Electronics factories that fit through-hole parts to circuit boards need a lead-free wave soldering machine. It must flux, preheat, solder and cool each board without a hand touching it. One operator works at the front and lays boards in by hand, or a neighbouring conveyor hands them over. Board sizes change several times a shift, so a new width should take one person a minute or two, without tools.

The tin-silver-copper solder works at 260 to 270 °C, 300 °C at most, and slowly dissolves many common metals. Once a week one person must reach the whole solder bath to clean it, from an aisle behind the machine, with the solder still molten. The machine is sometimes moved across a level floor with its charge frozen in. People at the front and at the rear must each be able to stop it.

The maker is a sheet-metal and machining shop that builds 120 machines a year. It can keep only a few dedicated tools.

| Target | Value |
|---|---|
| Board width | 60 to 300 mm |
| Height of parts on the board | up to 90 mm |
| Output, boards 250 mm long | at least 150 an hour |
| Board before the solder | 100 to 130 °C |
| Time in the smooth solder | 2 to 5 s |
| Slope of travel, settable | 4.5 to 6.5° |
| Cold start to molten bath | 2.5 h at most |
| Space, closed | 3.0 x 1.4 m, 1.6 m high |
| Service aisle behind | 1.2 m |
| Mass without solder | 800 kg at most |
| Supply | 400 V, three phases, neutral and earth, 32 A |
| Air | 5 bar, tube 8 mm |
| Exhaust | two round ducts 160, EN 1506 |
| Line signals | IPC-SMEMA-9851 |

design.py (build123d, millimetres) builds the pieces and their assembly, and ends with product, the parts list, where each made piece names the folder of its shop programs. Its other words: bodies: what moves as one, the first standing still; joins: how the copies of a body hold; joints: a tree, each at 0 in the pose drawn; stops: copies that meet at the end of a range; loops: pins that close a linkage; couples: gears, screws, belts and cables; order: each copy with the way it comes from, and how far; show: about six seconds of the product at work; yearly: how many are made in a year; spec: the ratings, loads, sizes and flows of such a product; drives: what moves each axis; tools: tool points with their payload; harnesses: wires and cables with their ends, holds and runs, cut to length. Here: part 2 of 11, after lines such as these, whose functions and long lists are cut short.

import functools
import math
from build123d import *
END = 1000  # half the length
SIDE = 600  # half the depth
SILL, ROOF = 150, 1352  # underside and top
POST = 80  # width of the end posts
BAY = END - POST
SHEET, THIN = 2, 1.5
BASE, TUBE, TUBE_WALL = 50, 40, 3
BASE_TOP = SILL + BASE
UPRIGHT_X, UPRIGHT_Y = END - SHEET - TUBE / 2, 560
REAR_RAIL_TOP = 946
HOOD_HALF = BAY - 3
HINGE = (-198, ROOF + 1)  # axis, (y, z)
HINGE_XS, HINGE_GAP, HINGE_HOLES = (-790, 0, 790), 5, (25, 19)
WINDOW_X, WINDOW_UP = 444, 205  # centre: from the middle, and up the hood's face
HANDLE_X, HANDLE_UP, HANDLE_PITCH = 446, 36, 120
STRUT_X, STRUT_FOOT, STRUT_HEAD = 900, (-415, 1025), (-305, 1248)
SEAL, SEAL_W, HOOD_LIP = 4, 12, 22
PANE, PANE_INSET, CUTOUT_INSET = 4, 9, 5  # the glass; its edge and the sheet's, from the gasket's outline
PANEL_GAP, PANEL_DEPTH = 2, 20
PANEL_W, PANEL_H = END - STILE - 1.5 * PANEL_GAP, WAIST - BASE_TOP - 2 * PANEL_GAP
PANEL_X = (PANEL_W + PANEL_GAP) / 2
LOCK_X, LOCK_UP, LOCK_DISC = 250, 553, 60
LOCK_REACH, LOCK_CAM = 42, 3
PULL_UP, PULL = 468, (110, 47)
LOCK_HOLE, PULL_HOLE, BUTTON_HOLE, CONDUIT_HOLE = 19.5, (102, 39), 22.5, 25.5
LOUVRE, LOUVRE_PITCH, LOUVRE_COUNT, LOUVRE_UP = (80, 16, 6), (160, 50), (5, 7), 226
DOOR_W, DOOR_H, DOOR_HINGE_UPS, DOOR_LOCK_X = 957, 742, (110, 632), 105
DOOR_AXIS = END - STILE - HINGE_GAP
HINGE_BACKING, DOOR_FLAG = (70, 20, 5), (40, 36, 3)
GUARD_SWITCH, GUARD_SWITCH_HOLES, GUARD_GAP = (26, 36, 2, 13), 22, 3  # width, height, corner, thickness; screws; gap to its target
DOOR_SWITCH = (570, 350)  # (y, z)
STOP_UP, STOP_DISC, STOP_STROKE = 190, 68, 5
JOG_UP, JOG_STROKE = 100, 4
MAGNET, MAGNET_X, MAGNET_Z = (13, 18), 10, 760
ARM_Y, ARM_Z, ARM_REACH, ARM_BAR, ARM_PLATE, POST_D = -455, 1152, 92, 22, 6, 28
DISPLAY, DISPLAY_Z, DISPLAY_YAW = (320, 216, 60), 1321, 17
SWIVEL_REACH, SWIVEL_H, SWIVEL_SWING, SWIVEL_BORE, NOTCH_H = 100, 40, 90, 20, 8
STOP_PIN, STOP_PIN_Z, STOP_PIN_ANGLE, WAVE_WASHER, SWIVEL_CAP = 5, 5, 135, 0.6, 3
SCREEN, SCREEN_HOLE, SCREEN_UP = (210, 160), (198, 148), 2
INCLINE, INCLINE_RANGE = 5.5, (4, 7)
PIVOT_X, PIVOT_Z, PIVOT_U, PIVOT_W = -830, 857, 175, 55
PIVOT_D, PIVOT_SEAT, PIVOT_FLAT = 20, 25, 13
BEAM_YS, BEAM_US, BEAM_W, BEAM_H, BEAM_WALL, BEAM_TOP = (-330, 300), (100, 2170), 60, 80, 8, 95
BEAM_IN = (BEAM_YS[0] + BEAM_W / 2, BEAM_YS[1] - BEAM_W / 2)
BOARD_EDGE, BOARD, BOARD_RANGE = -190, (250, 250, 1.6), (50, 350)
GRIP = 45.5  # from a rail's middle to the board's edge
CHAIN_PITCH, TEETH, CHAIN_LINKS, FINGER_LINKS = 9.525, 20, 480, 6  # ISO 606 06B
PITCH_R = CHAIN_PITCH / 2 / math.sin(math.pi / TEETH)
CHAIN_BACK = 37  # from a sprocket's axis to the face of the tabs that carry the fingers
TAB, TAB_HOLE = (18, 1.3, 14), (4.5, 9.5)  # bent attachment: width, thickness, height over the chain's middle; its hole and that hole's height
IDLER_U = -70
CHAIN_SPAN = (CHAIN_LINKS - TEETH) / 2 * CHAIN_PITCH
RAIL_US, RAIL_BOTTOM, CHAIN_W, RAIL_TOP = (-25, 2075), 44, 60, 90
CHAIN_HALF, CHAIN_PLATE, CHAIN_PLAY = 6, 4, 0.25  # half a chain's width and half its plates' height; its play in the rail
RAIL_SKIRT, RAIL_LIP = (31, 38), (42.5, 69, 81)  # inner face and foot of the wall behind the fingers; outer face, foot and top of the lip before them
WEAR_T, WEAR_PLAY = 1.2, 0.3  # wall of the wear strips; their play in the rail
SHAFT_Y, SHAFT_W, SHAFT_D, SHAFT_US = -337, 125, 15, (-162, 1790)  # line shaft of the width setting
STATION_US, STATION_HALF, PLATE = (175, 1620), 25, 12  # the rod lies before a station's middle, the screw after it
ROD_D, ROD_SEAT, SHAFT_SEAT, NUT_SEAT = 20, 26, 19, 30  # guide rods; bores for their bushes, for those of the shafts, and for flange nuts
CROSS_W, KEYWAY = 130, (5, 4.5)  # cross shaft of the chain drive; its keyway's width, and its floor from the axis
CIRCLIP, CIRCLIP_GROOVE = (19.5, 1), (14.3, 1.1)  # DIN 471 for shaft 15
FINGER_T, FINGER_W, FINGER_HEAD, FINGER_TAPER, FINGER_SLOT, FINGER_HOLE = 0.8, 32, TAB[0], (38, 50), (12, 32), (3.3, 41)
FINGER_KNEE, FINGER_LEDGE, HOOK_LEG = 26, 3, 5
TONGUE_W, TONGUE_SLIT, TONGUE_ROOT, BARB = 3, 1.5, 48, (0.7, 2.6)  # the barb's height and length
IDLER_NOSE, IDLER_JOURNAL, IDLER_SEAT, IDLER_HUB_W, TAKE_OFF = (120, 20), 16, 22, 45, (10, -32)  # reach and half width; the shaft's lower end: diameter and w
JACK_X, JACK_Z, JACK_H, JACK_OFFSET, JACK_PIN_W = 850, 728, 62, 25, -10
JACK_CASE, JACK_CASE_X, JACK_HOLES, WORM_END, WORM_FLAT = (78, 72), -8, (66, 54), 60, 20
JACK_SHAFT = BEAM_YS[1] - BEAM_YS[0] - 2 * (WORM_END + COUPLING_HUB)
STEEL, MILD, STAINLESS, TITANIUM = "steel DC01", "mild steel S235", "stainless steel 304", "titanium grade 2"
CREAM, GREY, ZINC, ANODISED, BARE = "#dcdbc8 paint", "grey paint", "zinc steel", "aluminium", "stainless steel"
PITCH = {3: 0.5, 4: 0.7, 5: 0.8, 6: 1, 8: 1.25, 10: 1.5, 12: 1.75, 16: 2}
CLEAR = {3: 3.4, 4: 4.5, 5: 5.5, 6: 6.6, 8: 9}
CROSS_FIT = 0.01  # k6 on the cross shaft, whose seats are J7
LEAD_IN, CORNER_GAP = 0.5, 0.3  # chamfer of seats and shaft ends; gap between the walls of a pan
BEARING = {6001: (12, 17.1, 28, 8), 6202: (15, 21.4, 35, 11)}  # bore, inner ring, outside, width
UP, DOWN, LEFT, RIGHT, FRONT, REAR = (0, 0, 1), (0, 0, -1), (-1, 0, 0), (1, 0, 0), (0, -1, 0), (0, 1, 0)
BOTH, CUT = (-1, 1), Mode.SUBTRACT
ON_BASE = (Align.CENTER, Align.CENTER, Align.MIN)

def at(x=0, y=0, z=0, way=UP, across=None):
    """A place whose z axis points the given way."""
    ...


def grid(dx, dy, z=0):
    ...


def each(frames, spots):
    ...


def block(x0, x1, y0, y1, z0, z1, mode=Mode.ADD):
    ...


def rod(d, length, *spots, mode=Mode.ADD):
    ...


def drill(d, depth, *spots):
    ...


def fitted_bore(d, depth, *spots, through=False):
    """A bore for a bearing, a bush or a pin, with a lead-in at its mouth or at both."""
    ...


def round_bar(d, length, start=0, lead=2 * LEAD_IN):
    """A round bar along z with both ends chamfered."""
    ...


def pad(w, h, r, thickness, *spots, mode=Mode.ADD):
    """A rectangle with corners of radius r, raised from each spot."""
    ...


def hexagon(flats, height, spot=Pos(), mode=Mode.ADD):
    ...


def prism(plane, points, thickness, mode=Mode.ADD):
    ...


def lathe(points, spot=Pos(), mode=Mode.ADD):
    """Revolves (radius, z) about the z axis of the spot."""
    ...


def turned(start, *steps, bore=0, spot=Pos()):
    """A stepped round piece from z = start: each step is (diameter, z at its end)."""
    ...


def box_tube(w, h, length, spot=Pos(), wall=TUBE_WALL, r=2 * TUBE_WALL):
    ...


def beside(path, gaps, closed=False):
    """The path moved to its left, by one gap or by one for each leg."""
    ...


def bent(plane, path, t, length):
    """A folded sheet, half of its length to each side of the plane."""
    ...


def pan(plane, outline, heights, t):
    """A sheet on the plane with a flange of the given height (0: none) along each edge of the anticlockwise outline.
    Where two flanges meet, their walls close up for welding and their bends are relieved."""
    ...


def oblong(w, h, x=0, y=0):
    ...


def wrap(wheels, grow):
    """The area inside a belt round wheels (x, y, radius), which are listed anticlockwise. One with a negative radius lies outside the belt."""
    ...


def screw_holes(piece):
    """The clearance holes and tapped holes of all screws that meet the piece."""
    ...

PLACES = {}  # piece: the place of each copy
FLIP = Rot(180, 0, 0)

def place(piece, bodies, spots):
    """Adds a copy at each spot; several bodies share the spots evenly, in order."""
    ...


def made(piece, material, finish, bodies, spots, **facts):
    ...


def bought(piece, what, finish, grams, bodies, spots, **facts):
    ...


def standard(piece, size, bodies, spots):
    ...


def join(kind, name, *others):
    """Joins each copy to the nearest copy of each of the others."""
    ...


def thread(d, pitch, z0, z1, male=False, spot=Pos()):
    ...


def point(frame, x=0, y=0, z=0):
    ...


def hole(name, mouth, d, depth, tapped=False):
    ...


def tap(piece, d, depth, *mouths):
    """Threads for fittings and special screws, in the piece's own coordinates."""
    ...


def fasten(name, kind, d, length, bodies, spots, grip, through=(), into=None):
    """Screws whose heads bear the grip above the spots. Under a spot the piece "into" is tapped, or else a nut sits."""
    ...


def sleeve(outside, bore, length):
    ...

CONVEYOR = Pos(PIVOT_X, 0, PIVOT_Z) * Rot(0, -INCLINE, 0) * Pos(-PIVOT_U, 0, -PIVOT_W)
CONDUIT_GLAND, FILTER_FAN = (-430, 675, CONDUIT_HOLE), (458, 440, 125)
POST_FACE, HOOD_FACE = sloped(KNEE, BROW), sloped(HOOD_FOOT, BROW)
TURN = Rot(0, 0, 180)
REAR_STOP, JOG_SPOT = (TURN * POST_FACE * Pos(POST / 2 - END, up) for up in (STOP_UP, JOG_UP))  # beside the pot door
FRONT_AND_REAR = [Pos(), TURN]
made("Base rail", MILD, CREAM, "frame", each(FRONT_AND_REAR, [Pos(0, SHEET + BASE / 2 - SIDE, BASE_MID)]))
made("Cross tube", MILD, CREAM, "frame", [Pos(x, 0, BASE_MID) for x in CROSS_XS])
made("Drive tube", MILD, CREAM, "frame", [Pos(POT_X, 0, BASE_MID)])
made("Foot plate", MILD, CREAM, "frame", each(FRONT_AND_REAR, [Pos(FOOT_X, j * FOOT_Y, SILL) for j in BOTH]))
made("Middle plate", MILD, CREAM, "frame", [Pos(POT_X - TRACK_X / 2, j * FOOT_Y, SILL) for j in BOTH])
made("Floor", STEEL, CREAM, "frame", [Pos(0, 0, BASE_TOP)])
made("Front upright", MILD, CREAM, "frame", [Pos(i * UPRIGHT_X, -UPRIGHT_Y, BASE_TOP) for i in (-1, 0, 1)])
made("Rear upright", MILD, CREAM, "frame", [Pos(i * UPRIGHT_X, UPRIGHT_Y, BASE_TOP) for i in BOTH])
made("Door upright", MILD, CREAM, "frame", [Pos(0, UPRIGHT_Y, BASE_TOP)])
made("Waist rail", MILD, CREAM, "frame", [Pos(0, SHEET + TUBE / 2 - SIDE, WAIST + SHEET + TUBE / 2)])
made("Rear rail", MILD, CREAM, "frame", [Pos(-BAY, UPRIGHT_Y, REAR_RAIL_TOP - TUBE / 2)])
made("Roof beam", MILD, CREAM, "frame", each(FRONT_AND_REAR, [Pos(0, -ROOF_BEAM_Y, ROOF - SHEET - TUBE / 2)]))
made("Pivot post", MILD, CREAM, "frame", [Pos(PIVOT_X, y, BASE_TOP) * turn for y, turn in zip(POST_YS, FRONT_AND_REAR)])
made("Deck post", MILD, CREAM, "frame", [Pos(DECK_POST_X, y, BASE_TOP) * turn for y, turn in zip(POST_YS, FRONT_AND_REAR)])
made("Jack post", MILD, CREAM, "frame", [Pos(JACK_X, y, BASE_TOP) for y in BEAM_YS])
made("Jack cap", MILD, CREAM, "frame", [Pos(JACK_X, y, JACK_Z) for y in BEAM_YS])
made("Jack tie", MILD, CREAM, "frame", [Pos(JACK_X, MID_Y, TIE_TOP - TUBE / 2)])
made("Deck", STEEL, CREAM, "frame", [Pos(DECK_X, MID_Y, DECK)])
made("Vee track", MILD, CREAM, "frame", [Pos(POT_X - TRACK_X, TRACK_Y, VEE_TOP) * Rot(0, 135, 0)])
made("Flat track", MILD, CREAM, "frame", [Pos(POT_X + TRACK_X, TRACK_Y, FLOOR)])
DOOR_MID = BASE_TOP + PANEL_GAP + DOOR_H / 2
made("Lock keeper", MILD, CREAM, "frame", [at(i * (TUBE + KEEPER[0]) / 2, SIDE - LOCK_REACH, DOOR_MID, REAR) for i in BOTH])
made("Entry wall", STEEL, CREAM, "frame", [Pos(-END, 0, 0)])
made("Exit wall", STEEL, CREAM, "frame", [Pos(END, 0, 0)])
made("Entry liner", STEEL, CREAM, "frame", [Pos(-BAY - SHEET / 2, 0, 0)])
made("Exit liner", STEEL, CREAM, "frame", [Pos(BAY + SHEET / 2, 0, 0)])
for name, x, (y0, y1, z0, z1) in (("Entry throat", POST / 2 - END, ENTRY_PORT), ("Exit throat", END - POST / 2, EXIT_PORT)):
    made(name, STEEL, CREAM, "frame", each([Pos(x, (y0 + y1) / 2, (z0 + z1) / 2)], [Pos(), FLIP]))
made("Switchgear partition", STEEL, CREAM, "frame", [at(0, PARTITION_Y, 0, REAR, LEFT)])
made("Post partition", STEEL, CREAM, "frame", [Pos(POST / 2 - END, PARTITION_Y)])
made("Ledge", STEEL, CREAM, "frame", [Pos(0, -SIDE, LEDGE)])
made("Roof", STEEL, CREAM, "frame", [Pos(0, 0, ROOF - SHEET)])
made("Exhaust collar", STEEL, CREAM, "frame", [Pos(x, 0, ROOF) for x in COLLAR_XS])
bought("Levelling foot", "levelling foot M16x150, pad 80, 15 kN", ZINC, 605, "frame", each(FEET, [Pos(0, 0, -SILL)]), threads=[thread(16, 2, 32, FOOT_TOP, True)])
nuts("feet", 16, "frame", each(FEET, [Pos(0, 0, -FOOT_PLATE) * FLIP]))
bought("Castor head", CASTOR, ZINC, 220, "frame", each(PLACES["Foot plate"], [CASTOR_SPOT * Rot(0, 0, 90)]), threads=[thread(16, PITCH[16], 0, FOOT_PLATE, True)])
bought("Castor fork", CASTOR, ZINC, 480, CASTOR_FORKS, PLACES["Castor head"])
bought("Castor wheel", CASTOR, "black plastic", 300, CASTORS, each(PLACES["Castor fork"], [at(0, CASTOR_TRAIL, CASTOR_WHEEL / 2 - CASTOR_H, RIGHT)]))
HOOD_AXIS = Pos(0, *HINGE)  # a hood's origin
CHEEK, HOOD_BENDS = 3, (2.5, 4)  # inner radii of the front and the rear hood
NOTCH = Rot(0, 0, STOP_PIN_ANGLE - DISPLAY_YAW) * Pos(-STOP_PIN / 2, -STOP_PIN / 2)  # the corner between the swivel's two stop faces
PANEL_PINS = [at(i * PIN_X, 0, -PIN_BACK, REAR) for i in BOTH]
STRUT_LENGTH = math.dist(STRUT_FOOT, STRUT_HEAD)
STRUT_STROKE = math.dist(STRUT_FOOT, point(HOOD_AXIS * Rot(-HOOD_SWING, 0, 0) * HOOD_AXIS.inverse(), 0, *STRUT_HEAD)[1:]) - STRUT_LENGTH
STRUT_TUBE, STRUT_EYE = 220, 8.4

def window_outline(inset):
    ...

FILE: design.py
def strut_eye(z):
    rod(16, 8, at(-4, 0, z, RIGHT))
    drill(8.1, 8, at(-4, 0, z, RIGHT))


def make_gas_spring_rod():
    with BuildPart() as strut:
        piston = STRUT_LENGTH - STRUT_TUBE + 15 + STRUT_STROKE
        turned(5, (7.9, piston), (14.9, piston + 10))
        strut_eye(0)
    return strut.part


def make_gas_spring_tube():
    with BuildPart() as strut:
        turned(-STRUT_TUBE, (18, -16), (7.9, -5))
        drill(8, 15, Pos(0, 0, -STRUT_TUBE))
        drill(15, STRUT_TUBE - 40, Pos(0, 0, 15 - STRUT_TUBE))
        strut_eye(0)
    return strut.part


def make_shoulder_screw():
    with BuildPart() as screw:
        turned(-9, (6, 0), (8, STRUT_EYE), (13, STRUT_EYE + 5))
        hexagon(4, 3, Pos(0, 0, STRUT_EYE + 2), CUT)
    return screw.part


def make_window_gasket():
    """Glazing rubber with one groove for the sheet and one for the pane."""
    with BuildPart() as gasket:
        pad(*window_outline(0), 3)
        chamfer(gasket.edges().group_by(Axis.Z)[-1], 2)
        pad(*window_outline(CUTOUT_INSET), THIN, Pos(0, 0, -THIN))
        pad(*window_outline(0), 7 - THIN, Pos(0, 0, -7))
        pad(*window_outline(14), 10, Pos(0, 0, -7), mode=CUT)
        pad(*window_outline(PANE_INSET), PANE, Pos(0, 0, -PANE), mode=CUT)
    return gasket.part


def make_window_pane():
    with BuildPart() as pane:
        pad(*window_outline(PANE_INSET), PANE, Pos(0, 0, -PANE))
    return pane.part


def make_bow_handle():
    half = HANDLE_PITCH / 2
    with BuildPart() as handle:
        bow = [(-half - 8, 4), (-half - 6, 38, 16), (half + 6, 38, 16), (half + 8, 4), (half - 8, 4), (half - 9, 27, 9), (9 - half, 27, 9), (8 - half, 4)]
        prism(Plane.XZ.offset(-9), bow, 18)
        fillet([e for e in handle.edges() if abs(e.center().Y) > 8 and e.center().Z > 5], 3)
        for spot in grid(HANDLE_PITCH, 0):
            lathe([(0, 0), (13, 0), (12.5, 14, 4), (0, 14)], spot)
        screw_holes("Bow handle")
    return handle.part


def make_front_seal():
    with BuildPart() as strip:
        Box(2 * HOOD_HALF, SEAL_W, SEAL, align=ON_BASE)
    return strip.part


def make_rear_seal():
    with BuildPart() as strip:
        Box(HOOD_HALF, SEAL_W, SEAL, align=ON_BASE)
    return strip.part


def louvres(spots):
    """Hoods pressed out of a sheet whose face is z = 0; they open toward -y."""
    length, width, height = LOUVRE
    with BuildPart(mode=Mode.PRIVATE) as form:
        prism(Plane.YZ.offset(-length / 2), [(-width / 2, 0), (width / 2, 0), (-width / 2, height)], length)
        ends = [(-length / 2, 0), (length / 2, 0), (length / 2 - height, height), (height - length / 2, height)]
        prism(Plane.XZ.offset(-width / 2), ends, width, Mode.INTERSECT)
    with Locations(*spots):
        add(form.part)
    with Locations(*each(spots, [Pos(0, 0, -THIN)])):
        add(form.part, mode=CUT)


def make_front_panel():
    """The origin is the middle of the lower edge of its face."""
    with BuildPart() as panel:
        pan(Plane(FLIP), oblong(PANEL_W, PANEL_H, 0, -PANEL_H / 2), [PANEL_DEPTH] * 4, THIN)
        drill(LOCK_HOLE, THIN, *each([Pos(0, LOCK_UP, -THIN)], grid(2 * LOCK_X, 0)))
        pad(*PULL_HOLE, 0, THIN, *each([Pos(0, PULL_UP, -THIN)], grid(2 * LOCK_X, 0)), mode=CUT)
        drill(6.2, THIN, *PANEL_PINS)
        louvres(each([Pos(0, LOUVRE_UP)], GridLocations(*LOUVRE_PITCH, *LOUVRE_COUNT).local_locations))
    return panel.part


def make_panel_pin():
    with BuildPart() as pin:
        lathe([(0, -10), (2, -10), (3, -8), (3, THIN), (6, THIN), (6, 4), (0, 4)])
    return pin.part


def make_flush_pull():
    w, h = PULL_HOLE
    with BuildPart() as pull:
        pad(*PULL, 3, 2)
        pad(w, h, 0, 18, Pos(0, 0, -18))
        for i in BOTH:  # barbs behind the sheet
            prism(Plane.XZ.offset(-10), [(i * w / 2, -THIN), (i * (w / 2 + 0.6), -THIN), (i * w / 2, -8)], 20)
        prism(Plane.YZ.offset(2 - w / 2), [(2 - h / 2, 2), (2 - h / 2, -16, 12), (h / 2 - 2, -16), (h / 2 - 2, 0), (h / 2 - 8, 0), (h / 2 - 8, 2)], w - 4, CUT)
    return pull.part


def make_rear_door():
    """The origin is the middle of its face; the hinges are at +x. Turned over, it is the other door."""
    with BuildPart() as door:
        pan(Plane(FLIP), oblong(DOOR_W, DOOR_H), [PANEL_DEPTH] * 4, THIN)
        drill(LOCK_HOLE, THIN, DOOR_LOCK * FLIP)
        pad(70, 6, 0, THIN, *each(grid(0, 440, -THIN), GridLocations(90, 18, 6, 4).local_locations), mode=CUT)
        screw_holes("Rear door")
    return door.part


def make_lock_disc():
    return sleeve(LOCK_DISC, LOCK_HOLE, 0.5)


def make_lock_barrel():
    with BuildPart() as barrel:
        lathe([(6.05, 1 - LOCK_REACH), (9.5, 1 - LOCK_REACH), (9.5, 0.5), (14, 0.5), (14, 2.5), (11, 5.5), (6.05, 5.5)])
    return barrel.part


def make_lock_plug():
    with BuildPart() as plug:
        turned(-LOCK_REACH, (12, 5.5))
        block(-1, 1, -4, 4, 0, 6, CUT)
        screw_holes("Lock plug")
    return plug.part


def make_lock_nut():
    with BuildPart() as nut:
        hexagon(24, 4)
        drill(19, 4)
    return nut.part


def make_lock_cam():
    with BuildPart() as cam:
        pad(18, 82, 5, LOCK_CAM, Pos(0, 32, -LOCK_CAM))
        screw_holes("Lock cam")
    return cam.part


def make_stop_disc():
    return sleeve(STOP_DISC, BUTTON_HOLE, 1)


def make_stop_bezel():
    with BuildPart() as bezel:
        turned(-16, (22, 1), (34, 7), bore=14.1)
    return bezel.part


def make_stop_mushroom():
    with BuildPart() as head:
        lathe([(0, -8), (7, -8), (7, 7 + STOP_STROKE), (17, 7 + STOP_STROKE), (19, 14), (19, 22, 3), (9, 24.5), (0, 25)])
    return head.part


def make_contact_block():
    with BuildPart() as contacts:
        pad(30, 40, 3, 42)
        drill(22, 16)
    return contacts.part


def make_jog_bezel():
    with BuildPart() as bezel:
        turned(-16, (22, 0), (30, 12), bore=14.1)
        drill(23, 12, Pos(0, 0, 8 - JOG_STROKE))
    return bezel.part


def make_jog_button():
    with BuildPart() as button:
        turned(-8, (14, 8), (22, 12))
    return button.part


def make_jog_contact():
    return make_contact_block()


def make_panel_magnet():
    with BuildPart() as magnet:
        turned(-6, (4, 0), MAGNET)
    return magnet.part


def guard_switch(name):
    with BuildPart() as switch:
        pad(*GUARD_SWITCH)
        screw_holes(name)
    return switch.part


def make_hood_switch():
    return guard_switch("Hood switch")


def make_door_switch():
    return guard_switch("Door switch")


def make_door_flag():
    """It stands on the inside of the pot door, and lies before the switch when the door is shut."""
    with BuildPart() as flag:
        Box(*DOOR_FLAG, align=(Align.MAX, Align.CENTER, Align.MIN))
    return flag.part


def make_arm_plate():
    with BuildPart() as plate:
        pad(70, 50, 4, ARM_PLATE, Pos(20, 8))
        screw_holes("Arm plate")
    return plate.part


def make_arm_backing():
    with BuildPart() as plate:
        prism(Plane.XY, [(-15, 33), (-15, 20), (10, -17), (55, -17), (55, 33)], ARM_PLATE)
        screw_holes("Arm backing")
    return plate.part


def make_display_arm():
    with BuildPart() as arm:
        block(10, ARM_REACH - ARM_PLATE, -ARM_BAR / 2, ARM_BAR / 2, -ARM_BAR / 2, ARM_BAR / 2)
        drill(POST_D, ARM_BAR, Pos(0, 0, -ARM_BAR / 2))
    return arm.part


def make_display_post():
    """The origin is the shoulder on which the swivel turns."""
    with BuildPart() as post:
        turned(ARM_Z - 14 - SWIVEL_Z, (POST_D, 0), (SWIVEL_BORE - 0.05, SWIVEL_H + WAVE_WASHER))
        chamfer(post.edges().sort_by(Axis.Z)[-1], LEAD_IN)
        drill(STOP_PIN, SWIVEL_BORE, Rot(0, 0, STOP_PIN_ANGLE) * at(SWIVEL_BORE / 2, 0, STOP_PIN_Z, LEFT))
        screw_holes("Display post")
    return post.part


def make_swivel_pin():
    with BuildPart() as pin:
        rod(STOP_PIN, 16)
    return pin.part


def make_display_swivel():
    """A hub with an arm toward -y. The post's pin runs in the notch under the hub."""
    with BuildPart() as swivel:
        rod(36, SWIVEL_H)
        block(-10, 10, -SWIVEL_REACH, 0, 0, SWIVEL_H)
        fillet(swivel.edges().filter_by(Axis.Z).filter_by_position(Axis.Y, -20, -10), 10)
        fitted_bore(SWIVEL_BORE, SWIVEL_H, through=True)
        pad(30, 30, 0, NOTCH_H, NOTCH * Pos(15, 15), mode=CUT)
    return swivel.part


def make_swivel_washer():
    return sleeve(POST_D, SWIVEL_BORE + 0.5, WAVE_WASHER)


def make_swivel_cap():
    return sleeve(30, CLEAR[6], SWIVEL_CAP)


def make_display_case():
    w, h, depth = DISPLAY
    with BuildPart() as case:
        pan(Plane(FLIP), oblong(w, h), [depth] * 4, THIN)
        pad(*SCREEN_HOLE, 0, THIN, Pos(0, SCREEN_UP, -THIN), mode=CUT)
        screw_holes("Display case")
    return case.part


def make_display_back():
    w, h, _ = DISPLAY
    with BuildPart() as back:
        pan(Plane.XY, oblong(w - 2 * THIN - 1, h - 2 * THIN), [24, 0, 24, 0], SHEET)
        drill(CONDUIT_HOLE, SHEET, DISPLAY_GLAND)
        screw_holes("Display back")
    return back.part


def make_touch_panel():
    w, h = SCREEN_HOLE
    with BuildPart() as panel:
        pad(*SCREEN, 4, 5)
        pad(w - 14, h - 14, 0, 1, Pos(0, 0, 4), mode=CUT)
        pad(w, h, 0, 32, Pos(0, 0, -32))
        for i in BOTH:  # spring clips behind the sheet
            prism(Plane.XZ.offset(-20), [(i * w / 2, -THIN), (i * (w / 2 + 0.6), -THIN), (i * w / 2, -10)], 40)
    return panel.part


def gland(d, flats, length, bore):
    """A bulkhead fitting whose thread points to -z."""
    with BuildPart() as body:
        turned(-12, (d, 0), (flats - 1, length))
        hexagon(flats, 6)
        drill(bore, length + 12, Pos(0, 0, -12))
    return body.part


def gland_nut(d, flats):
    with BuildPart() as nut:
        hexagon(flats, 5)
        drill(d, 5)
    return nut.part


def make_conduit_gland():
    with BuildPart() as body:
        add(gland(25, 34, 28, 20))
        drill(28.4, 18, Pos(0, 0, 10))  # takes the conduit's end
    return body.part


def make_conduit_gland_nut():
    return gland_nut(25, 32)


def bulkhead(piece, what, finish, grams, d, pitch, bodies, spots):
    """A fitting through a 2 mm wall, with its lock nut."""
    bought(piece, what, finish, grams, bodies, spots, threads=[thread(d, pitch, 0, -12, True)])
    bought(f"{piece} nut", f"lock nut M{d}x{pitch}", finish, 6, bodies, each(spots, [Pos(0, 0, -SHEET) * FLIP]), threads=[thread(d, pitch, 0, 5)])


HOODS = ["front hood", "rear hood"]
HOOD_AXES = each(FRONT_AND_REAR, [HOOD_AXIS])
made("Front hood", STEEL, CREAM, HOODS[0], HOOD_AXES[:1])
made("Rear hood", STEEL, CREAM, HOODS[1], HOOD_AXES[1:])
made("Front cheek", STEEL, CREAM, HOODS[0], each(HOOD_AXES[:1], grid(2 * HOOD_HALF - CHEEK, 0)))
made("Rear cheek", STEEL, CREAM, HOODS[1], each(HOOD_AXES[1:], grid(2 * HOOD_HALF - CHEEK, 0)))
made("Hinge bar", MILD, CREAM, HOODS, each(FRONT_AND_REAR, [Pos(0, HINGE[0] - HINGE_GAP, ROOF - THIN)]))
STRUT_FEET, STRUT_HEADS = (each(FRONT_AND_REAR, [at(i * (STRUT_X + STRUT_EYE / 2), *end, (i, 0, 0)) for i in BOTH]) for end in (STRUT_FOOT, STRUT_HEAD))
made("Liner boss", MILD, CREAM, "frame", STRUT_FEET)
made("Cheek boss", MILD, CREAM, HOODS, STRUT_HEADS)
tap("Liner boss", 6, 16)
tap("Cheek boss", 6, 10)
for name, *others in (
    ("Front cheek", "Front hood"), ("Rear cheek", "Rear hood"), ("Front hood", "Hinge bar"), ("Rear hood", "Hinge bar"),
    ("Front cheek", "Cheek boss"), ("Rear cheek", "Cheek boss"),
    ("Entry liner", "Liner boss-1", "Liner boss-4"), ("Exit liner", "Liner boss-2", "Liner boss-3"),
):
    join("weld", name, *others)

STRUT_RODS, STRUT_TUBES = ([f"gas spring {part} {k}" for k in (1, 2, 3, 4)] for part in ("rod", "tube"))
STRUT_WAY = (0, STRUT_HEAD[0] - STRUT_FOOT[0], STRUT_HEAD[1] - STRUT_FOOT[1])
GAS_SPRING = "gas spring 18/8, stroke 165, 150 N, with eyes"  # a pair gives 15 to 20 Nm with the hood shut and 42 with it open, against 27 and 32 of its weight
bought("Gas spring rod", GAS_SPRING, "chrome", 100, STRUT_RODS, each(FRONT_AND_REAR, [at(i * STRUT_X, *STRUT_FOOT, STRUT_WAY) for i in BOTH]))
bought("Gas spring tube", GAS_SPRING, "black paint", 160, STRUT_TUBES, each(PLACES["Gas spring rod"], [Pos(0, 0, STRUT_LENGTH)]))
bought("Shoulder screw", "shoulder screw 8 x 8.4, M6", "blackened steel", 10, ["frame", "frame", *HOODS], each(STRUT_FEET + STRUT_HEADS, [FLIP]),
       threads=[thread(6, 1, 0, -9, True)])

WINDOWS = each([HOOD_FACE, TURN * POST_FACE], [Pos(i * WINDOW_X, WINDOW_UP) for i in BOTH])
bought("Window gasket", "glazing rubber for 1.5 sheet and 4 glass, joined to a ring", "black rubber", 240, HOODS, WINDOWS, material="rubber EPDM")
bought("Window pane", "tempered glass 4 mm, grey tint", "#14181a clear", 1470, HOODS, WINDOWS, material="glass")
bought("Bow handle", "bow handle 120, M6 inserts", "black plastic", 55, HOODS,
       each([HOOD_FACE, TURN * POST_FACE * Pos(0, 25)], [Pos(i * HANDLE_X, HANDLE_UP) for i in BOTH]), material="PA6-GF30")
for body, piece, spots in zip(HOODS, ("Front hood", "Rear hood"), (PLACES["Bow handle"][:2], PLACES["Bow handle"][2:])):
    fasten(f"{body} handles", "Button", 6, 10, body, each(spots, each([FLIP], grid(HANDLE_PITCH, 0))), THIN, [piece], "Bow handle")
bought("Front seal", "self-adhesive rubber strip 12 x 4", "black rubber", 60, "frame", [HOOD_FACE * at(0, -SEAL, -12, REAR)], material="rubber EPDM")
bought("Rear seal", "self-adhesive rubber strip 12 x 4, short", "black rubber", 30, "frame", [Pos(-HOOD_HALF / 2, UPRIGHT_Y + 7, REAR_RAIL_TOP)], material="rubber EPDM")
join("glue", "Front seal", "Ledge")
join("glue", "Rear seal", "Rear rail")
bought("Hood switch", "inductive safety switch 24 V, senses the hood's cheek", "yellow plastic", 40, "frame",
       [at(-BAY, -418, 935, RIGHT), at(-BAY, 505, 1000, RIGHT)])
bought("Door switch", "inductive safety switch 24 V, senses the door's flag", "yellow plastic", 40, "frame", [at(TUBE / 2, *DOOR_SWITCH, RIGHT)])
for name, piece, base in (("hood switches", "Hood switch", "Entry liner"), ("door switch", "Door switch", "Door upright")):
    fasten(name, "Button", 4, 16, "frame", each(PLACES[piece], grid(0, GUARD_SWITCH_HOLES)), GUARD_SWITCH[3], [piece], base)

PANELS, DOORS = ["left panel", "right panel"], ["switchgear door", "pot door"]
made("Front panel", STEEL, CREAM, PANELS, [at(i * PANEL_X, -SIDE, BASE_TOP + PANEL_GAP, FRONT) for i in BOTH])
made("Panel pin", MILD, CREAM, PANELS, each(PLACES["Front panel"], PANEL_PINS))
join("weld", "Panel pin", "Front panel")
bought("Flush pull", "snap-in flush pull 110 x 47", "#b4b7bd plastic", 25, PANELS, each(PLACES["Front panel"], [Pos(i * LOCK_X, PULL_UP) for i in BOTH]), material="ABS")
join("snap", "Flush pull", "Front panel")
bought("Panel magnet", "pot magnet 13 x 18 with stud M4, 12 N", ZINC, 18, "frame", [at(i * MAGNET_X, -UPRIGHT_Y - TUBE / 2, MAGNET_Z, FRONT) for i in BOTH],
       threads=[thread(4, PITCH[4], 0, -6, True)])  # keeps an unlocked panel upright
for spot in PLACES["Panel magnet"]:
    hole("Front upright", spot * FLIP, 4, 7, True)
DOOR_X = DOOR_AXIS - HINGE_GAP - DOOR_W / 2
DOOR_LOCK = Pos(DOOR_LOCK_X - DOOR_X, 0) * Rot(0, 0, 90)
made("Rear door", STEEL, CREAM, DOORS, [at(i * DOOR_X, SIDE, DOOR_MID, REAR, (i, 0, 0)) for i in BOTH])
made("Door flag", STEEL, CREAM, DOORS[1], [at(TUBE / 2 + GUARD_SWITCH[3] + GUARD_GAP, SIDE - THIN, DOOR_SWITCH[1], RIGHT)])
join("weld", "Door flag", "Rear door-2")

HOOD_HINGES = each(HOOD_AXES, [Pos(x, 0) for x in HINGE_XS])
DOOR_HINGES = each(PLACES["Rear door"], [Pos(DOOR_W / 2 + HINGE_GAP, up - DOOR_H / 2, 1) * Rot(0, 0, -90) for up in DOOR_HINGE_UPS])
BUTT_HINGE = "butt hinge 76 x 60 x 2, stainless"
bought("Hinge fixed leaf", BUTT_HINGE, BARE, 50, "frame", HOOD_HINGES + DOOR_HINGES)
bought("Hinge moving leaf", BUTT_HINGE, BARE, 38, HOODS, HOOD_HINGES)
place("Hinge moving leaf", DOORS, DOOR_HINGES)
made("Hinge backing", MILD, CREAM, "frame", each(DOOR_HINGES, [Pos(0, HINGE_HOLES[1], -1 - SHEET) * FLIP]))
join("weld", "Entry wall", "Hinge backing-1", "Hinge backing-2")
join("weld", "Exit wall", "Hinge backing-3", "Hinge backing-4")


def leaf_holes(hinges, side, depth):
    return each(hinges, [Pos(i * HINGE_HOLES[0], side * HINGE_HOLES[1], -1 - depth) for i in BOTH])


fasten("roof hinges", "Button", 5, 10, "frame", leaf_holes(HOOD_HINGES, 1, SHEET), 2 + SHEET, ["Hinge fixed leaf", "Roof"], "Roof beam")
for body, piece, hinges in zip(HOODS, ("Front hood", "Rear hood"), (HOOD_HINGES[:3], HOOD_HINGES[3:])):
    fasten(f"{body} hinges", "Button", 5, 10, body, leaf_holes(hinges, -1, THIN), 2 + THIN, ["Hinge moving leaf", piece], "Hinge bar")
for body, wall, hinges in zip(DOORS, ("Entry wall", "Exit wall"), (DOOR_HINGES[:2], DOOR_HINGES[2:])):
    fasten(f"{body} hinges", "Button", 5, 10, body, leaf_holes(hinges, -1, THIN), 2 + THIN, ["Hinge moving leaf", "Rear door"])
    fasten(f"{body} stile", "Button", 5, 10, "frame", leaf_holes(hinges, 1, SHEET), 2 + SHEET, ["Hinge fixed leaf", wall], "Hinge backing")

LOCKS = [f"lock {k}" for k in range(1, 7)]
LOCKED = [PANELS[0], PANELS[0], PANELS[1], PANELS[1], *DOORS]
LOCK_SPOTS = each(PLACES["Front panel"], [Pos(i * LOCK_X, LOCK_UP) for i in BOTH]) + each(PLACES["Rear door"], [DOOR_LOCK])
CAM_LOCK = "quarter-turn cam lock 19 x 42 with key"
bought("Lock disc", "escutcheon disc 60", "#d2c01e plastic", 2, LOCKED, LOCK_SPOTS, material="PC")
bought("Lock barrel", CAM_LOCK, "chrome", 55, LOCKED, LOCK_SPOTS, threads=[thread(19, 1, 0, 1 - LOCK_REACH, True)])
bought("Lock plug", CAM_LOCK, "chrome", 30, LOCKS, LOCK_SPOTS)
bought("Lock nut", "lock nut M19x1", ZINC, 7, LOCKED, each(LOCK_SPOTS, [Pos(0, 0, -THIN) * FLIP]), threads=[thread(19, 1, 0, 4)])
bought("Lock cam", "lock tongue 73 x 3", ZINC, 33, LOCKS, each(LOCK_SPOTS, [Pos(0, 0, -LOCK_REACH)]))
for lock, spot in zip(LOCKS, PLACES["Lock cam"]):
    fasten(lock, "Button", 5, 10, lock, [spot * FLIP], LOCK_CAM, ["Lock cam"], "Lock plug")

STOPS = ["left stop button", "right stop button", "rear stop button"]
STOP_SPOTS = [POST_FACE * Pos(i * (END - POST / 2), STOP_UP) for i in BOTH] + [REAR_STOP]
STOP_BUTTON = "emergency stop switch 22 mm, latching, turn to release"
bought("Stop disc", "emergency stop backing disc", "#d2b414 plastic", 4, "frame", STOP_SPOTS, material="PC")
bought("Stop bezel", STOP_BUTTON, "#c89614 plastic", 15, "frame", STOP_SPOTS, threads=[thread(22, 1, 0, -16, True)])
bought("Stop mushroom", STOP_BUTTON, "#b0181c plastic", 15, STOPS, STOP_SPOTS)
bought("Contact block", "ring nut with two opening contacts, 24 V 3 A", "black plastic", 35, "frame", each(STOP_SPOTS, [Pos(0, 0, -SHEET) * FLIP]),
       threads=[thread(22, 1, 0, 16)])
JOG_BUTTON = "push-button switch 22 mm, spring return"
bought("Jog bezel", JOG_BUTTON, "chrome", 15, "frame", [JOG_SPOT], threads=[thread(22, 1, 0, -16, True)])
bought("Jog button", JOG_BUTTON, "black plastic", 5, "jog button", [JOG_SPOT])
bought("Jog contact", "ring nut with one closing contact, 24 V 3 A", "black plastic", 30, "frame", [JOG_SPOT * Pos(0, 0, -SHEET) * FLIP], threads=[thread(22, 1, 0, 16)])

SWIVEL_Z = DISPLAY_Z - SWIVEL_H / 2
SWIVEL_POST = Pos(-END - ARM_REACH, ARM_Y, SWIVEL_Z)
SWIVEL = SWIVEL_POST * Rot(0, 0, DISPLAY_YAW)
DISPLAY_BACK = SWIVEL * at(0, -SWIVEL_REACH, SWIVEL_H / 2, FRONT)
DISPLAY_FACE = DISPLAY_BACK * Pos(0, 0, DISPLAY[2])
DISPLAY_GLAND = Pos(-128, -60)
made("Arm plate", STAINLESS, BARE, "frame", [at(-END, ARM_Y, ARM_Z, LEFT)])
made("Arm backing", MILD, CREAM, "frame", each(PLACES["Arm plate"], [Pos(0, 0, -SHEET - ARM_PLATE)]))
made("Display arm", STAINLESS, BARE, "frame", [Pos(-END - ARM_REACH, ARM_Y, ARM_Z)])
made("Display post", STAINLESS, BARE, "frame", [SWIVEL_POST])
standard("Swivel pin", "ISO2338 5x16", "frame", [SWIVEL_POST * Rot(0, 0, STOP_PIN_ANGLE) * at(0.5, 0, STOP_PIN_Z, RIGHT)])
made("Display swivel", MILD, CREAM, "display", [SWIVEL])
bought("Swivel washer", "wave washer 20.5 x 28, 150 N", "blackened steel", 1, "frame", [SWIVEL_POST * Pos(0, 0, SWIVEL_H)], material="spring steel")
made("Swivel cap", STAINLESS, BARE, "frame", [SWIVEL_POST * Pos(0, 0, SWIVEL_H + WAVE_WASHER)])
made("Display back", STEEL, CREAM, "display", [DISPLAY_BACK])
made("Display case", STEEL, CREAM, "display", [DISPLAY_FACE])
bought("Touch panel", "touch panel 9 inch, 24 V 10 W", "#3c4654 plastic", 900, "display", [DISPLAY_FACE * Pos(0, SCREEN_UP)])
join("weld", "Display arm", "Arm plate", "Display post")
join("weld", "Arm backing", "Entry wall")
join("weld", "Display swivel", "Display back")
join("press", "Swivel pin", "Display post")
join("snap", "Touch panel", "Display case")
fasten("arm plate", "Cap", 5, 16, "frame", each(PLACES["Arm plate"], [Pos(x, y, -SHEET) for x, y in ((45, -8), (45, 24), (-5, 24), (22, -8))]),
       ARM_PLATE + SHEET, ["Arm plate", "Entry wall"], "Arm backing")
fasten("swivel", "Button", 6, 12, "frame", PLACES["Swivel cap"], SWIVEL_CAP, [], "Display post")
fasten("display case", "Button", 4, 8, "display",
       [DISPLAY_BACK * at(i * 120, j * (DISPLAY[1] / 2 - THIN), 15, (0, j, 0)) for j in BOTH for i in BOTH], THIN, ["Display case"], "Display back")
bulkhead("Conduit gland", "conduit gland M25 for corrugated tube 28", "black plastic", 25, 25, 1.5, ["frame", "display"],
         [at(-END, *CONDUIT_GLAND[:2], LEFT), DISPLAY_BACK * DISPLAY_GLAND * FLIP])


# ---------------------------------------------------------------- finger conveyor, with width and incline setting

FLAT = SHAFT_D / 2 - 1  # from a shaft's axis to the flat under a set screw
PLATE_IN = (BEAM_IN[0] + PLATE, BEAM_IN[1] - PLATE)
PLATE_HOLE_WS, HANGER, HANGER_HOLES, HANGER_SLOT = (40, 72), (120, 40, 60), 100, (6, 8.1)
HANGER_SHOULDER = HANGER[2] + 0.1
TAIL_HOLES, TENSION_U = (65, 105), 145  # from a sprocket's axis along its rail
TAIL_PLATE, IDLER_R, TENSION_BLOCK = 10, 43, (20, 46, 0, 14)
BLOCK_H, PLATE_FOOT, PIVOT_HEAD, PIVOT_FLANGE, PIVOT_SHIM = 42, 25, 5, 3, 1.8
NIP_HOLE_U, KEY_LENGTH, KEY_TOP = 60, 20, sum(KEYWAY)  # parallel key 5 x 5, DIN 6885
NUT_CIRCLE, NUT_FLANGE, GEARBOX = 41, 10, 60
GEARHEAD, GEARHEAD_LENGTH, GEARHEAD_HOLES, MOTOR_R = 90, 60, 73.5, 42
HUB_D, WHEEL_HUB, SPROCKET_HUB, STOP_COLLAR, SHAFT_COLLAR = 30, 32, 36, (32, 12), (27, 10)
PITCH_CONE = [(0, 13), (12.7, 13), (19, 19.3), (19, 20.9), (0, 20.9)]  # a gearbox's gear without its teeth
CUP_LENGTH, CUP_END, CUP_YS, CUP_WS, CUP_SILL, FEED_PORT, DRAIN_PORT = 70, 6, (18, 60), (-34, 12), -4, (33, 3), (39, -22)
LINE_FLATS = [(0, 30), *[(z - 38, z - 22) for z in (u + STATION_HALF - SHAFT_US[0] for u in STATION_US)]]  # handwheel and mitre gears
JACK_FLATS = [(0, WORM_FLAT), (JACK_SHAFT - WORM_FLAT, JACK_SHAFT)]
CROSS_LENGTH = BEAM_YS[1] - BEAM_IN[0]
CIRCLIP_ZS = [y - BEAM_IN[0] - side * (BEARING[6202][3] + CIRCLIP[1] / 2) for y, side in zip(BEAM_IN, BOTH)]
GUARD_TOP, GUARD_US = 185, (2040, 2178)
HOOK_W, BARB_W = CHAIN_W + TAB[2] - 0.2, CHAIN_W + TAB_HOLE[1]  # middle of the hooks' bend and of the barb
IDLER_BUSH_WS = (CHAIN_W + 3.2, RAIL_TOP + TAIL_PLATE + 0.5)
IDLER_FLOAT, SCREW_FLOAT = 0.5, 2  # end play under an idler shaft's head and at a width screw's rear shoulder
TAKE_OFF_FLAT, IDLER_FLAT = (TAKE_OFF[1], 0), (IDLER_HUB_W, IDLER_HUB_W + 12)
WEAR_LENGTH = CHAIN_SPAN - 2 * (RAIL_US[0] - IDLER_U)  # ends equally far from both sprockets
TILT = math.radians(INCLINE)
JACK_U = PIVOT_U + (JACK_X - PIVOT_X + (JACK_PIN_W - PIVOT_W) * math.sin(TILT)) / math.cos(TILT)
JACK_PIN_Z = point(CONVEYOR, JACK_U, 0, JACK_PIN_W)[2]


def on_conveyor(u=0, y=0, w=0, way=UP):
    """A place on the conveyor; if it points sideways, its y axis points up."""
    return CONVEYOR * at(u, y, w, way, {LEFT: FRONT, REAR: LEFT}.get(way))


def flats(*spans, depth=FLAT):
    for z0, z1 in spans:
        block(-10, 10, depth, 15, z0, z1, CUT)


def beam(name):
    with BuildPart() as profile:
        box_tube(BEAM_W, BEAM_H, BEAM_US[1] - BEAM_US[0], at(0, 0, -BEAM_H / 2, RIGHT), BEAM_WALL, 2)
        drill(PIVOT_SEAT, BEAM_W, at(PIVOT_U - BEAM_US[0], -BEAM_W / 2, PIVOT_W - BEAM_TOP, REAR))
        screw_holes(name)
    return profile.part


def make_front_beam():
    return beam("Front beam")


def make_rear_beam():
    return beam("Rear beam")


def make_pivot_bush():
    with BuildPart() as bush:
        turned(-BEAM_W, (PIVOT_SEAT + 0.04, 0), (34, PIVOT_FLANGE))
        chamfer(bush.edges().sort_by(Axis.Z)[0], LEAD_IN)
        fitted_bore(PIVOT_D, BEAM_W + PIVOT_FLANGE, Pos(0, 0, -BEAM_W), through=True)
    return bush.part


def make_pivot_shim():
    return sleeve(28, PIVOT_D + 0.1, PIVOT_SHIM)

def make_pivot_pin():
    with BuildPart() as pin:
        turned(-TUBE - 5 - BEAM_W, (PIVOT_D - 0.05, 0), (50, PIVOT_HEAD))
        chamfer(pin.edges().sort_by(Axis.Z)[0], 2)
        block(-25, -PIVOT_FLAT, -25, 25, 0, PIVOT_HEAD, CUT)  # passes under the ledge
        screw_holes("Pivot pin")
    return pin.part


def chain_channel():
    """The faces that chain and fingers run on: behind the fingers, under and behind the chain, over the hooks and before them."""
    web, back, front = PITCH_R - CHAIN_PLATE - CHAIN_PLAY, CHAIN_BACK - CHAIN_PLAY, CHAIN_BACK + FINGER_T + CHAIN_PLAY
    ledge, roof = CHAIN_W - CHAIN_HALF, HOOK_W + 2 * (FINGER_T + CHAIN_PLAY)
    return [(back, RAIL_SKIRT[1]), (back, ledge), (web, ledge), (web, roof), (front, roof), (front, RAIL_LIP[1])]


def make_wear_strip():
    """A drawn brass lining that slides into the rail from its end, and lies between the nip guards. It is greased with PFPE."""
    with BuildPart() as strip:
        prism(Plane.YZ, chain_channel() + beside(chain_channel(), WEAR_T)[::-1], WEAR_LENGTH)
    return strip.part


def make_finger_rail():
    """A channel on each side holds a wear strip. A skirt backs the fingers and a lip holds their heads, so that a board cannot tip them."""
    (skirt, foot), (flange, lip, shoulder) = RAIL_SKIRT, RAIL_LIP
    channel = beside(chain_channel(), [WEAR_T] * 2 + [WEAR_T + WEAR_PLAY] * 3)
    half = [(skirt, RAIL_BOTTOM), (skirt, foot), *channel, (flange, lip), (flange, shoulder), (28, shoulder), (25, shoulder + 3), (25, RAIL_TOP)]
    length = RAIL_US[1] - RAIL_US[0]
    with BuildPart() as rail:
        prism(Plane.YZ, half + [(-y, w) for y, w in half[::-1]], length)
        pad(39, 24, 3, length, at(0, 0, (RAIL_BOTTOM + RAIL_TOP) / 2, RIGHT), mode=CUT)
        screw_holes("Finger rail")
    return rail.part


def finger_spots():
    """Round one chain, from the idler's axis; y points away from the rail."""
    spots, straight = [], CHAIN_LINKS // 2 - TEETH // 2
    for link in range(0, CHAIN_LINKS // 2, FINGER_LINKS):
        spots.append(Pos(min(link, straight) * CHAIN_PITCH, 0) * Rot(0, 0, -max(link - straight, 0) * 360 / TEETH) * Pos(0, CHAIN_BACK))
    return each([Pos(), Pos(CHAIN_SPAN, 0) * TURN], spots)


def make_finger_chain():
    """Its pins stand upright. On every sixth pitch the upper outer plate is a wide attachment, bent up to a tab with one hole.
    The links are drawn as a band with a groove for the teeth"""
    wheels, (width, t, height) = [(u, 0, PITCH_R) for u in (0, CHAIN_SPAN)], TAB
    root = PITCH_R + 2 - CHAIN_BACK
    with BuildPart() as tab:
        bent(Plane.YZ, [(root, CHAIN_HALF - t), (0, CHAIN_HALF - t, 0.7), (0, height)], t, width)
        drill(TAB_HOLE[0], t, at(0, 0, TAB_HOLE[1], FRONT))
    with BuildPart() as loop:
        extrude(wrap(wheels, CHAIN_PLATE), CHAIN_HALF, both=True)
        extrude(wrap(wheels, -CHAIN_PLATE), CHAIN_HALF, both=True, mode=CUT)
        extrude(wrap(wheels, 3), 2.85, both=True, mode=CUT)
        with Locations(*finger_spots()):
            add(tab.part, clean=False)
    return loop.part


def clip_on_finger(*tip):
    """Two hooks hang it on a tab of the chain and carry the load. Between them a tongue springs into the tab's hole and keeps it from lifting.
    To change it, the barb is pressed back through the hole at a sprocket, with the guard off."""
    t, (slot, slot_end), (barb, ramp) = FINGER_T, FINGER_SLOT, BARB
    waste = [(FINGER_W / 2, FINGER_TAPER[0]), (FINGER_W / 2, HOOK_W), (FINGER_HEAD / 2, HOOK_W), (FINGER_HEAD / 2, FINGER_TAPER[1], 3)]
    with BuildSketch() as hook:
        with Locations((-t, HOOK_W)):
            Circle(2 * t)
            Circle(t, mode=CUT)
            Rectangle(4 * t, 2 * t, align=(Align.CENTER, Align.MAX), mode=CUT)
        with Locations((-2 * t, HOOK_W)):
            Rectangle(t, HOOK_LEG, align=Align.MAX)
    with BuildPart() as finger:
        bent(Plane.YZ, [(0, HOOK_W), (0, FINGER_KNEE), *tip], t, FINGER_W)
        pad(slot, 2 * slot_end, slot / 2 - 0.1, 20, at(0, -1, 0, REAR), mode=CUT)  # two prongs
        for i in BOTH:
            prism(Plane.XZ.offset(-2), [(i * x, *rest) for x, *rest in waste], 4, CUT)
        extrude(Plane.YZ * hook.sketch, FINGER_HEAD / 2, both=True)
        block(-TONGUE_W / 2 - TONGUE_SLIT, TONGUE_W / 2 + TONGUE_SLIT, -3 * t, t, TONGUE_ROOT, RAIL_TOP, CUT)
        bent(Plane.YZ, [(-barb, BARB_W + ramp / 2), (0, BARB_W - ramp / 2), (0, TONGUE_ROOT)], t, TONGUE_W)
        drill(FINGER_HOLE[0], t, at(0, 0, FINGER_HOLE[1], REAR))  # for the die's pilots
    return finger.part


def make_finger():
    """The L form: its ledge carries a board or a pallet."""
    back = GRIP - CHAIN_BACK - FINGER_T
    return clip_on_finger((back, 10), (back, -FINGER_T), (back + FINGER_T + FINGER_LEDGE, -FINGER_T))


def make_vee_finger():
    """The V form: its groove of 90 degrees holds a bare board's edge down on the wave."""
    middle = BOARD[2] / 2
    back = GRIP - CHAIN_BACK - middle - FINGER_T * math.sqrt(2)
    return clip_on_finger((back + FINGER_LEDGE, middle + FINGER_LEDGE), (back, middle), (back + FINGER_LEDGE, middle - FINGER_LEDGE))


def sprocket_teeth():
    with BuildSketch() as wheel:
        Circle(PITCH_R + 2.95)
        with PolarLocations(PITCH_R + 0.8, TEETH):
            Circle(4, mode=CUT)
    extrude(wheel.sketch, 2.65, both=True)


def make_sprocket():
    with BuildPart() as sprocket:
        sprocket_teeth()
        turned(0, (SPROCKET_HUB, 19), (21, 20))
        drill(SHAFT_D, 25, Pos(0, 0, -5))
        screw_holes("Sprocket")
    return sprocket.part


def make_idler_sprocket():
    with BuildPart() as sprocket:
        sprocket_teeth()
        turned(IDLER_HUB_W - CHAIN_W, (SPROCKET_HUB, 0))
        drill(SHAFT_D, 25, Pos(0, 0, IDLER_HUB_W - CHAIN_W))
        screw_holes("Idler sprocket")
    return sprocket.part


def make_idler_bush():
    foot, top = IDLER_BUSH_WS
    with BuildPart() as bush:
        turned(foot, (HUB_D, RAIL_TOP), (IDLER_SEAT + 0.04, top))
        chamfer(bush.edges().sort_by(Axis.Z)[-1], LEAD_IN)
        fitted_bore(IDLER_JOURNAL, top - foot, Pos(0, 0, foot), through=True)
    return bush.part


def make_idler_shaft():
    """It floats in the greased bush between its head and the sprocket, so that the chain centres the teeth. The flatted end drives the infeed."""
    (d, end), neck = TAKE_OFF, IDLER_BUSH_WS[1] + IDLER_FLOAT
    tail, seat, journal, head = (d - 0.05) / 2, (SHAFT_D - 0.02) / 2, (IDLER_JOURNAL - 0.06) / 2, IDLER_SEAT / 2 - LEAD_IN
    with BuildPart() as shaft:
        lathe([(0, end), (tail - 1, end), (tail, end + 1), (tail, IDLER_HUB_W), (seat - 1, IDLER_HUB_W), (seat, IDLER_HUB_W + 1), (seat, CHAIN_W + 2.65),
               (journal, CHAIN_W + 2.65), (journal, neck), (head, neck), (head, neck + 3), (0, neck + 3)])
        flats(IDLER_FLAT)
        flats(TAKE_OFF_FLAT, depth=d / 2 - 1)
    return shaft.part


def tail_plate():
    """A round head over a sprocket, with a tail along x that lies on the rail."""
    rod(2 * IDLER_R, TAIL_PLATE)
    half = [(120, 25), (58, 25, 10), (40, IDLER_R), (0, IDLER_R)]
    prism(Plane.XY, [(u, -y, *corner) for u, y, *corner in half[::-1]] + half, TAIL_PLATE)


def make_idler_plate():
    """The infeed hangs under its nose, and so follows when the chain is tensioned."""
    reach, half = IDLER_NOSE
    with BuildPart() as plate:
        tail_plate()
        prism(Plane.XY, [(0, half), (-reach, half, 5), (-reach, -half, 5), (0, -half)], TAIL_PLATE)
        fillet(plate.edges().filter_by(Axis.Z).filter_by_position(Axis.X, -IDLER_R, -half), 10)
        with BuildSketch():
            with Locations(*[(u, 0) for u in TAIL_HOLES]):
                SlotCenterToCenter(12, CLEAR[6])
        extrude(amount=TAIL_PLATE, mode=CUT)
        fitted_bore(IDLER_SEAT, TAIL_PLATE, through=True)
        screw_holes("Idler plate")
    return plate.part


def hairpin(radius, t, legs, z0, z1):
    """A strip rolled round the z axis, with straight legs toward +x; t = radius gives a solid plate."""
    with BuildSketch(Plane.XY.offset(z0)) as section:
        for r, mode in ((radius, Mode.ADD), (radius - t, CUT))[: 1 + (t < radius)]:
            Circle(r, mode=mode)
            Rectangle(legs, 2 * r, align=(Align.MIN, Align.CENTER), mode=mode)
        with Locations((legs, 0)):
            Rectangle(radius, 2 * radius, align=(Align.MIN, Align.CENTER), mode=CUT)
    return section.sketch, z1 - z0


def make_idler_guard():
    """Wraps a chain's turn, at the idler and at the driven sprocket alike. Its notch passes the idler plate's nose."""
    with BuildPart() as guard:
        extrude(*hairpin(IDLER_R + THIN, THIN, 38, 28 - RAIL_TOP, TAIL_PLATE))
        prism(Plane.XY.offset(-1), [(0, 0), (-2 * IDLER_R, 2 * IDLER_R), (-2 * IDLER_R, -2 * IDLER_R)], TAIL_PLATE + 1, CUT)
        screw_holes("Idler guard")
    return guard.part


def make_nip_guard():
    """Shuts a sprocket off from below. Its tail lies between the rail's skirts, its ears stop the wear strips, and its slot passes the idler's shaft."""
    r, ear, stop = RAIL_SKIRT[0] - 0.3, CHAIN_BACK - 2 * CHAIN_PLAY, RAIL_US[0] - IDLER_U - 0.2
    with BuildPart() as guard:
        extrude(*hairpin(r, r, NIP_HOLE_U + 25, -SHEET, 0))
        half = [(stop - 25, r), (stop - 5, ear), (stop, ear)]
        prism(Plane.XY.offset(-SHEET), half + [(u, -y) for u, y in half[::-1]], SHEET)
        with BuildSketch():
            SlotCenterToCenter(12, TAKE_OFF[0] + 1.5)
        extrude(amount=-SHEET, mode=CUT)
        screw_holes("Nip guard")
    return guard.part


def make_tension_block():
    with BuildPart() as lug:
        pad(*TENSION_BLOCK)
        screw_holes("Tension block")
    return lug.part


def make_gearbox_plate():
    with BuildPart() as plate:
        tail_plate()
        drill(24, TAIL_PLATE)
        screw_holes("Gearbox plate")
    return plate.part


def make_mitre_gearbox():
    with BuildPart() as case:
        pad(GEARBOX, GEARBOX, 3, GEARBOX)
        drill(SHAFT_D + 0.1, GEARBOX / 2)
        drill(24.1, GEARBOX, at(0, -GEARBOX / 2, GEARBOX / 2, REAR))
        pad(42, 42, 0, 42, Pos(0, 0, GEARBOX / 2 - 21), mode=CUT)
        screw_holes("Mitre gearbox")
    return case.part


def make_gearbox_sleeve():
    """The hollow input; its key slides in the cross shaft's keyway."""
    with BuildPart() as hollow:
        turned(-GEARBOX / 2 - 3, (30, -GEARBOX / 2 - 0.05), (24, GEARBOX / 2 + 0.05), (30, GEARBOX / 2 + 3))
        lathe(PITCH_CONE)
        drill(SHAFT_D + 0.06, 2 * GEARBOX, Pos(0, 0, -GEARBOX))
        block(-2.45, 2.45, 4.7, 9, -20, 20)
    return hollow.part


def make_gearbox_output():
    with BuildPart() as shaft:
        turned(-2.65, (SHAFT_D, 52))
        lathe(PITCH_CONE, Pos(0, 0, CROSS_W - CHAIN_W) * FLIP)
        flats((6, 18))
    return shaft.part


def make_cross_shaft():
    with BuildPart() as shaft:
        round_bar(SHAFT_D + CROSS_FIT, CROSS_LENGTH)
        block(-KEYWAY[0] / 2, KEYWAY[0] / 2, KEYWAY[1], SHAFT_D, 0, CROSS_LENGTH, CUT)
        d, width = CIRCLIP_GROOVE
        for z in CIRCLIP_ZS:
            lathe(oblong(2, width, d / 2 + 1, z), mode=CUT)
    return shaft.part


def make_circlip():
    outside, thickness = CIRCLIP
    with BuildPart() as clip:
        turned(-thickness / 2, (outside, thickness / 2), bore=CIRCLIP_GROOVE[0])
        block(-1.5, 1.5, -outside, 0, -thickness, thickness, CUT)
    return clip.part


def upright_plate(name, width, top, bores):
    """A plate that stands against a beam; y is the height above the board. Bores are (x, y, diameter, depth)."""
    with BuildPart() as plate:
        pad(width, top - PLATE_FOOT, 4, PLATE, Pos(0, (top + PLATE_FOOT) / 2))
        for x, w, d, depth in bores:
            fitted_bore(d, depth, Pos(x, w), through=d == SHAFT_SEAT)
        screw_holes(name)
    return plate.part


def make_bearing_plate():
    _, _, outside, width = BEARING[6202]
    return upright_plate("Bearing plate", 80, CROSS_W + 30, [(0, CROSS_W, outside, width), (0, CROSS_W, 30, PLATE)])


def make_motor_plate():
    return upright_plate("Motor plate", 96, GUARD_TOP - THIN, [(0, CROSS_W, 36, PLATE)])


def make_station_plate():
    return upright_plate("Station plate", 116, SHAFT_W + 22, [(STATION_HALF, SHAFT_W, SHAFT_SEAT, PLATE), (0, PIVOT_W, 30, PLATE)])


def gearmotor(name, length):
    with BuildPart() as case:
        pad(GEARHEAD, GEARHEAD, 6, GEARHEAD_LENGTH, Pos(0, 0, -GEARHEAD_LENGTH))
        lathe([(0, -length), (MOTOR_R, -length, 6), (MOTOR_R, -GEARHEAD_LENGTH), (0, -GEARHEAD_LENGTH)])
        drill(SHAFT_D + 0.1, 20, Pos(0, 0, -20))
        screw_holes(name)
    return case.part


def gearmotor_shaft():
    with BuildPart() as shaft:
        turned(-19.5, (SHAFT_D, 35))
        flats((4, 35))
    return shaft.part


def make_conveyor_motor():
    return gearmotor("Conveyor motor", 200)


def shaft_key(start):
    block(-KEYWAY[0] / 2, KEYWAY[0] / 2, KEYWAY[1], KEY_TOP, start, start + KEY_LENGTH)


def make_conveyor_motor_shaft():
    with BuildPart() as shaft:
        turned(-19.5, (SHAFT_D, 35))
        shaft_key(14)
    return shaft.part


def make_clutch_key():
    with BuildPart() as key:
        shaft_key(1)
    return key.part


def hub(name, bore, *steps):
    with BuildPart() as part:
        turned(0, *steps, bore=bore)
        screw_holes(name)
    return part.part


def make_slip_clutch():
    with BuildPart() as clutch:
        turned(0, (32, 15), (50, 35), (32, 50), bore=SHAFT_D)
        block(-KEYWAY[0] / 2, KEYWAY[0] / 2, 0, KEY_TOP + 0.3, 0, 50, CUT)
        screw_holes("Slip clutch")
    return clutch.part
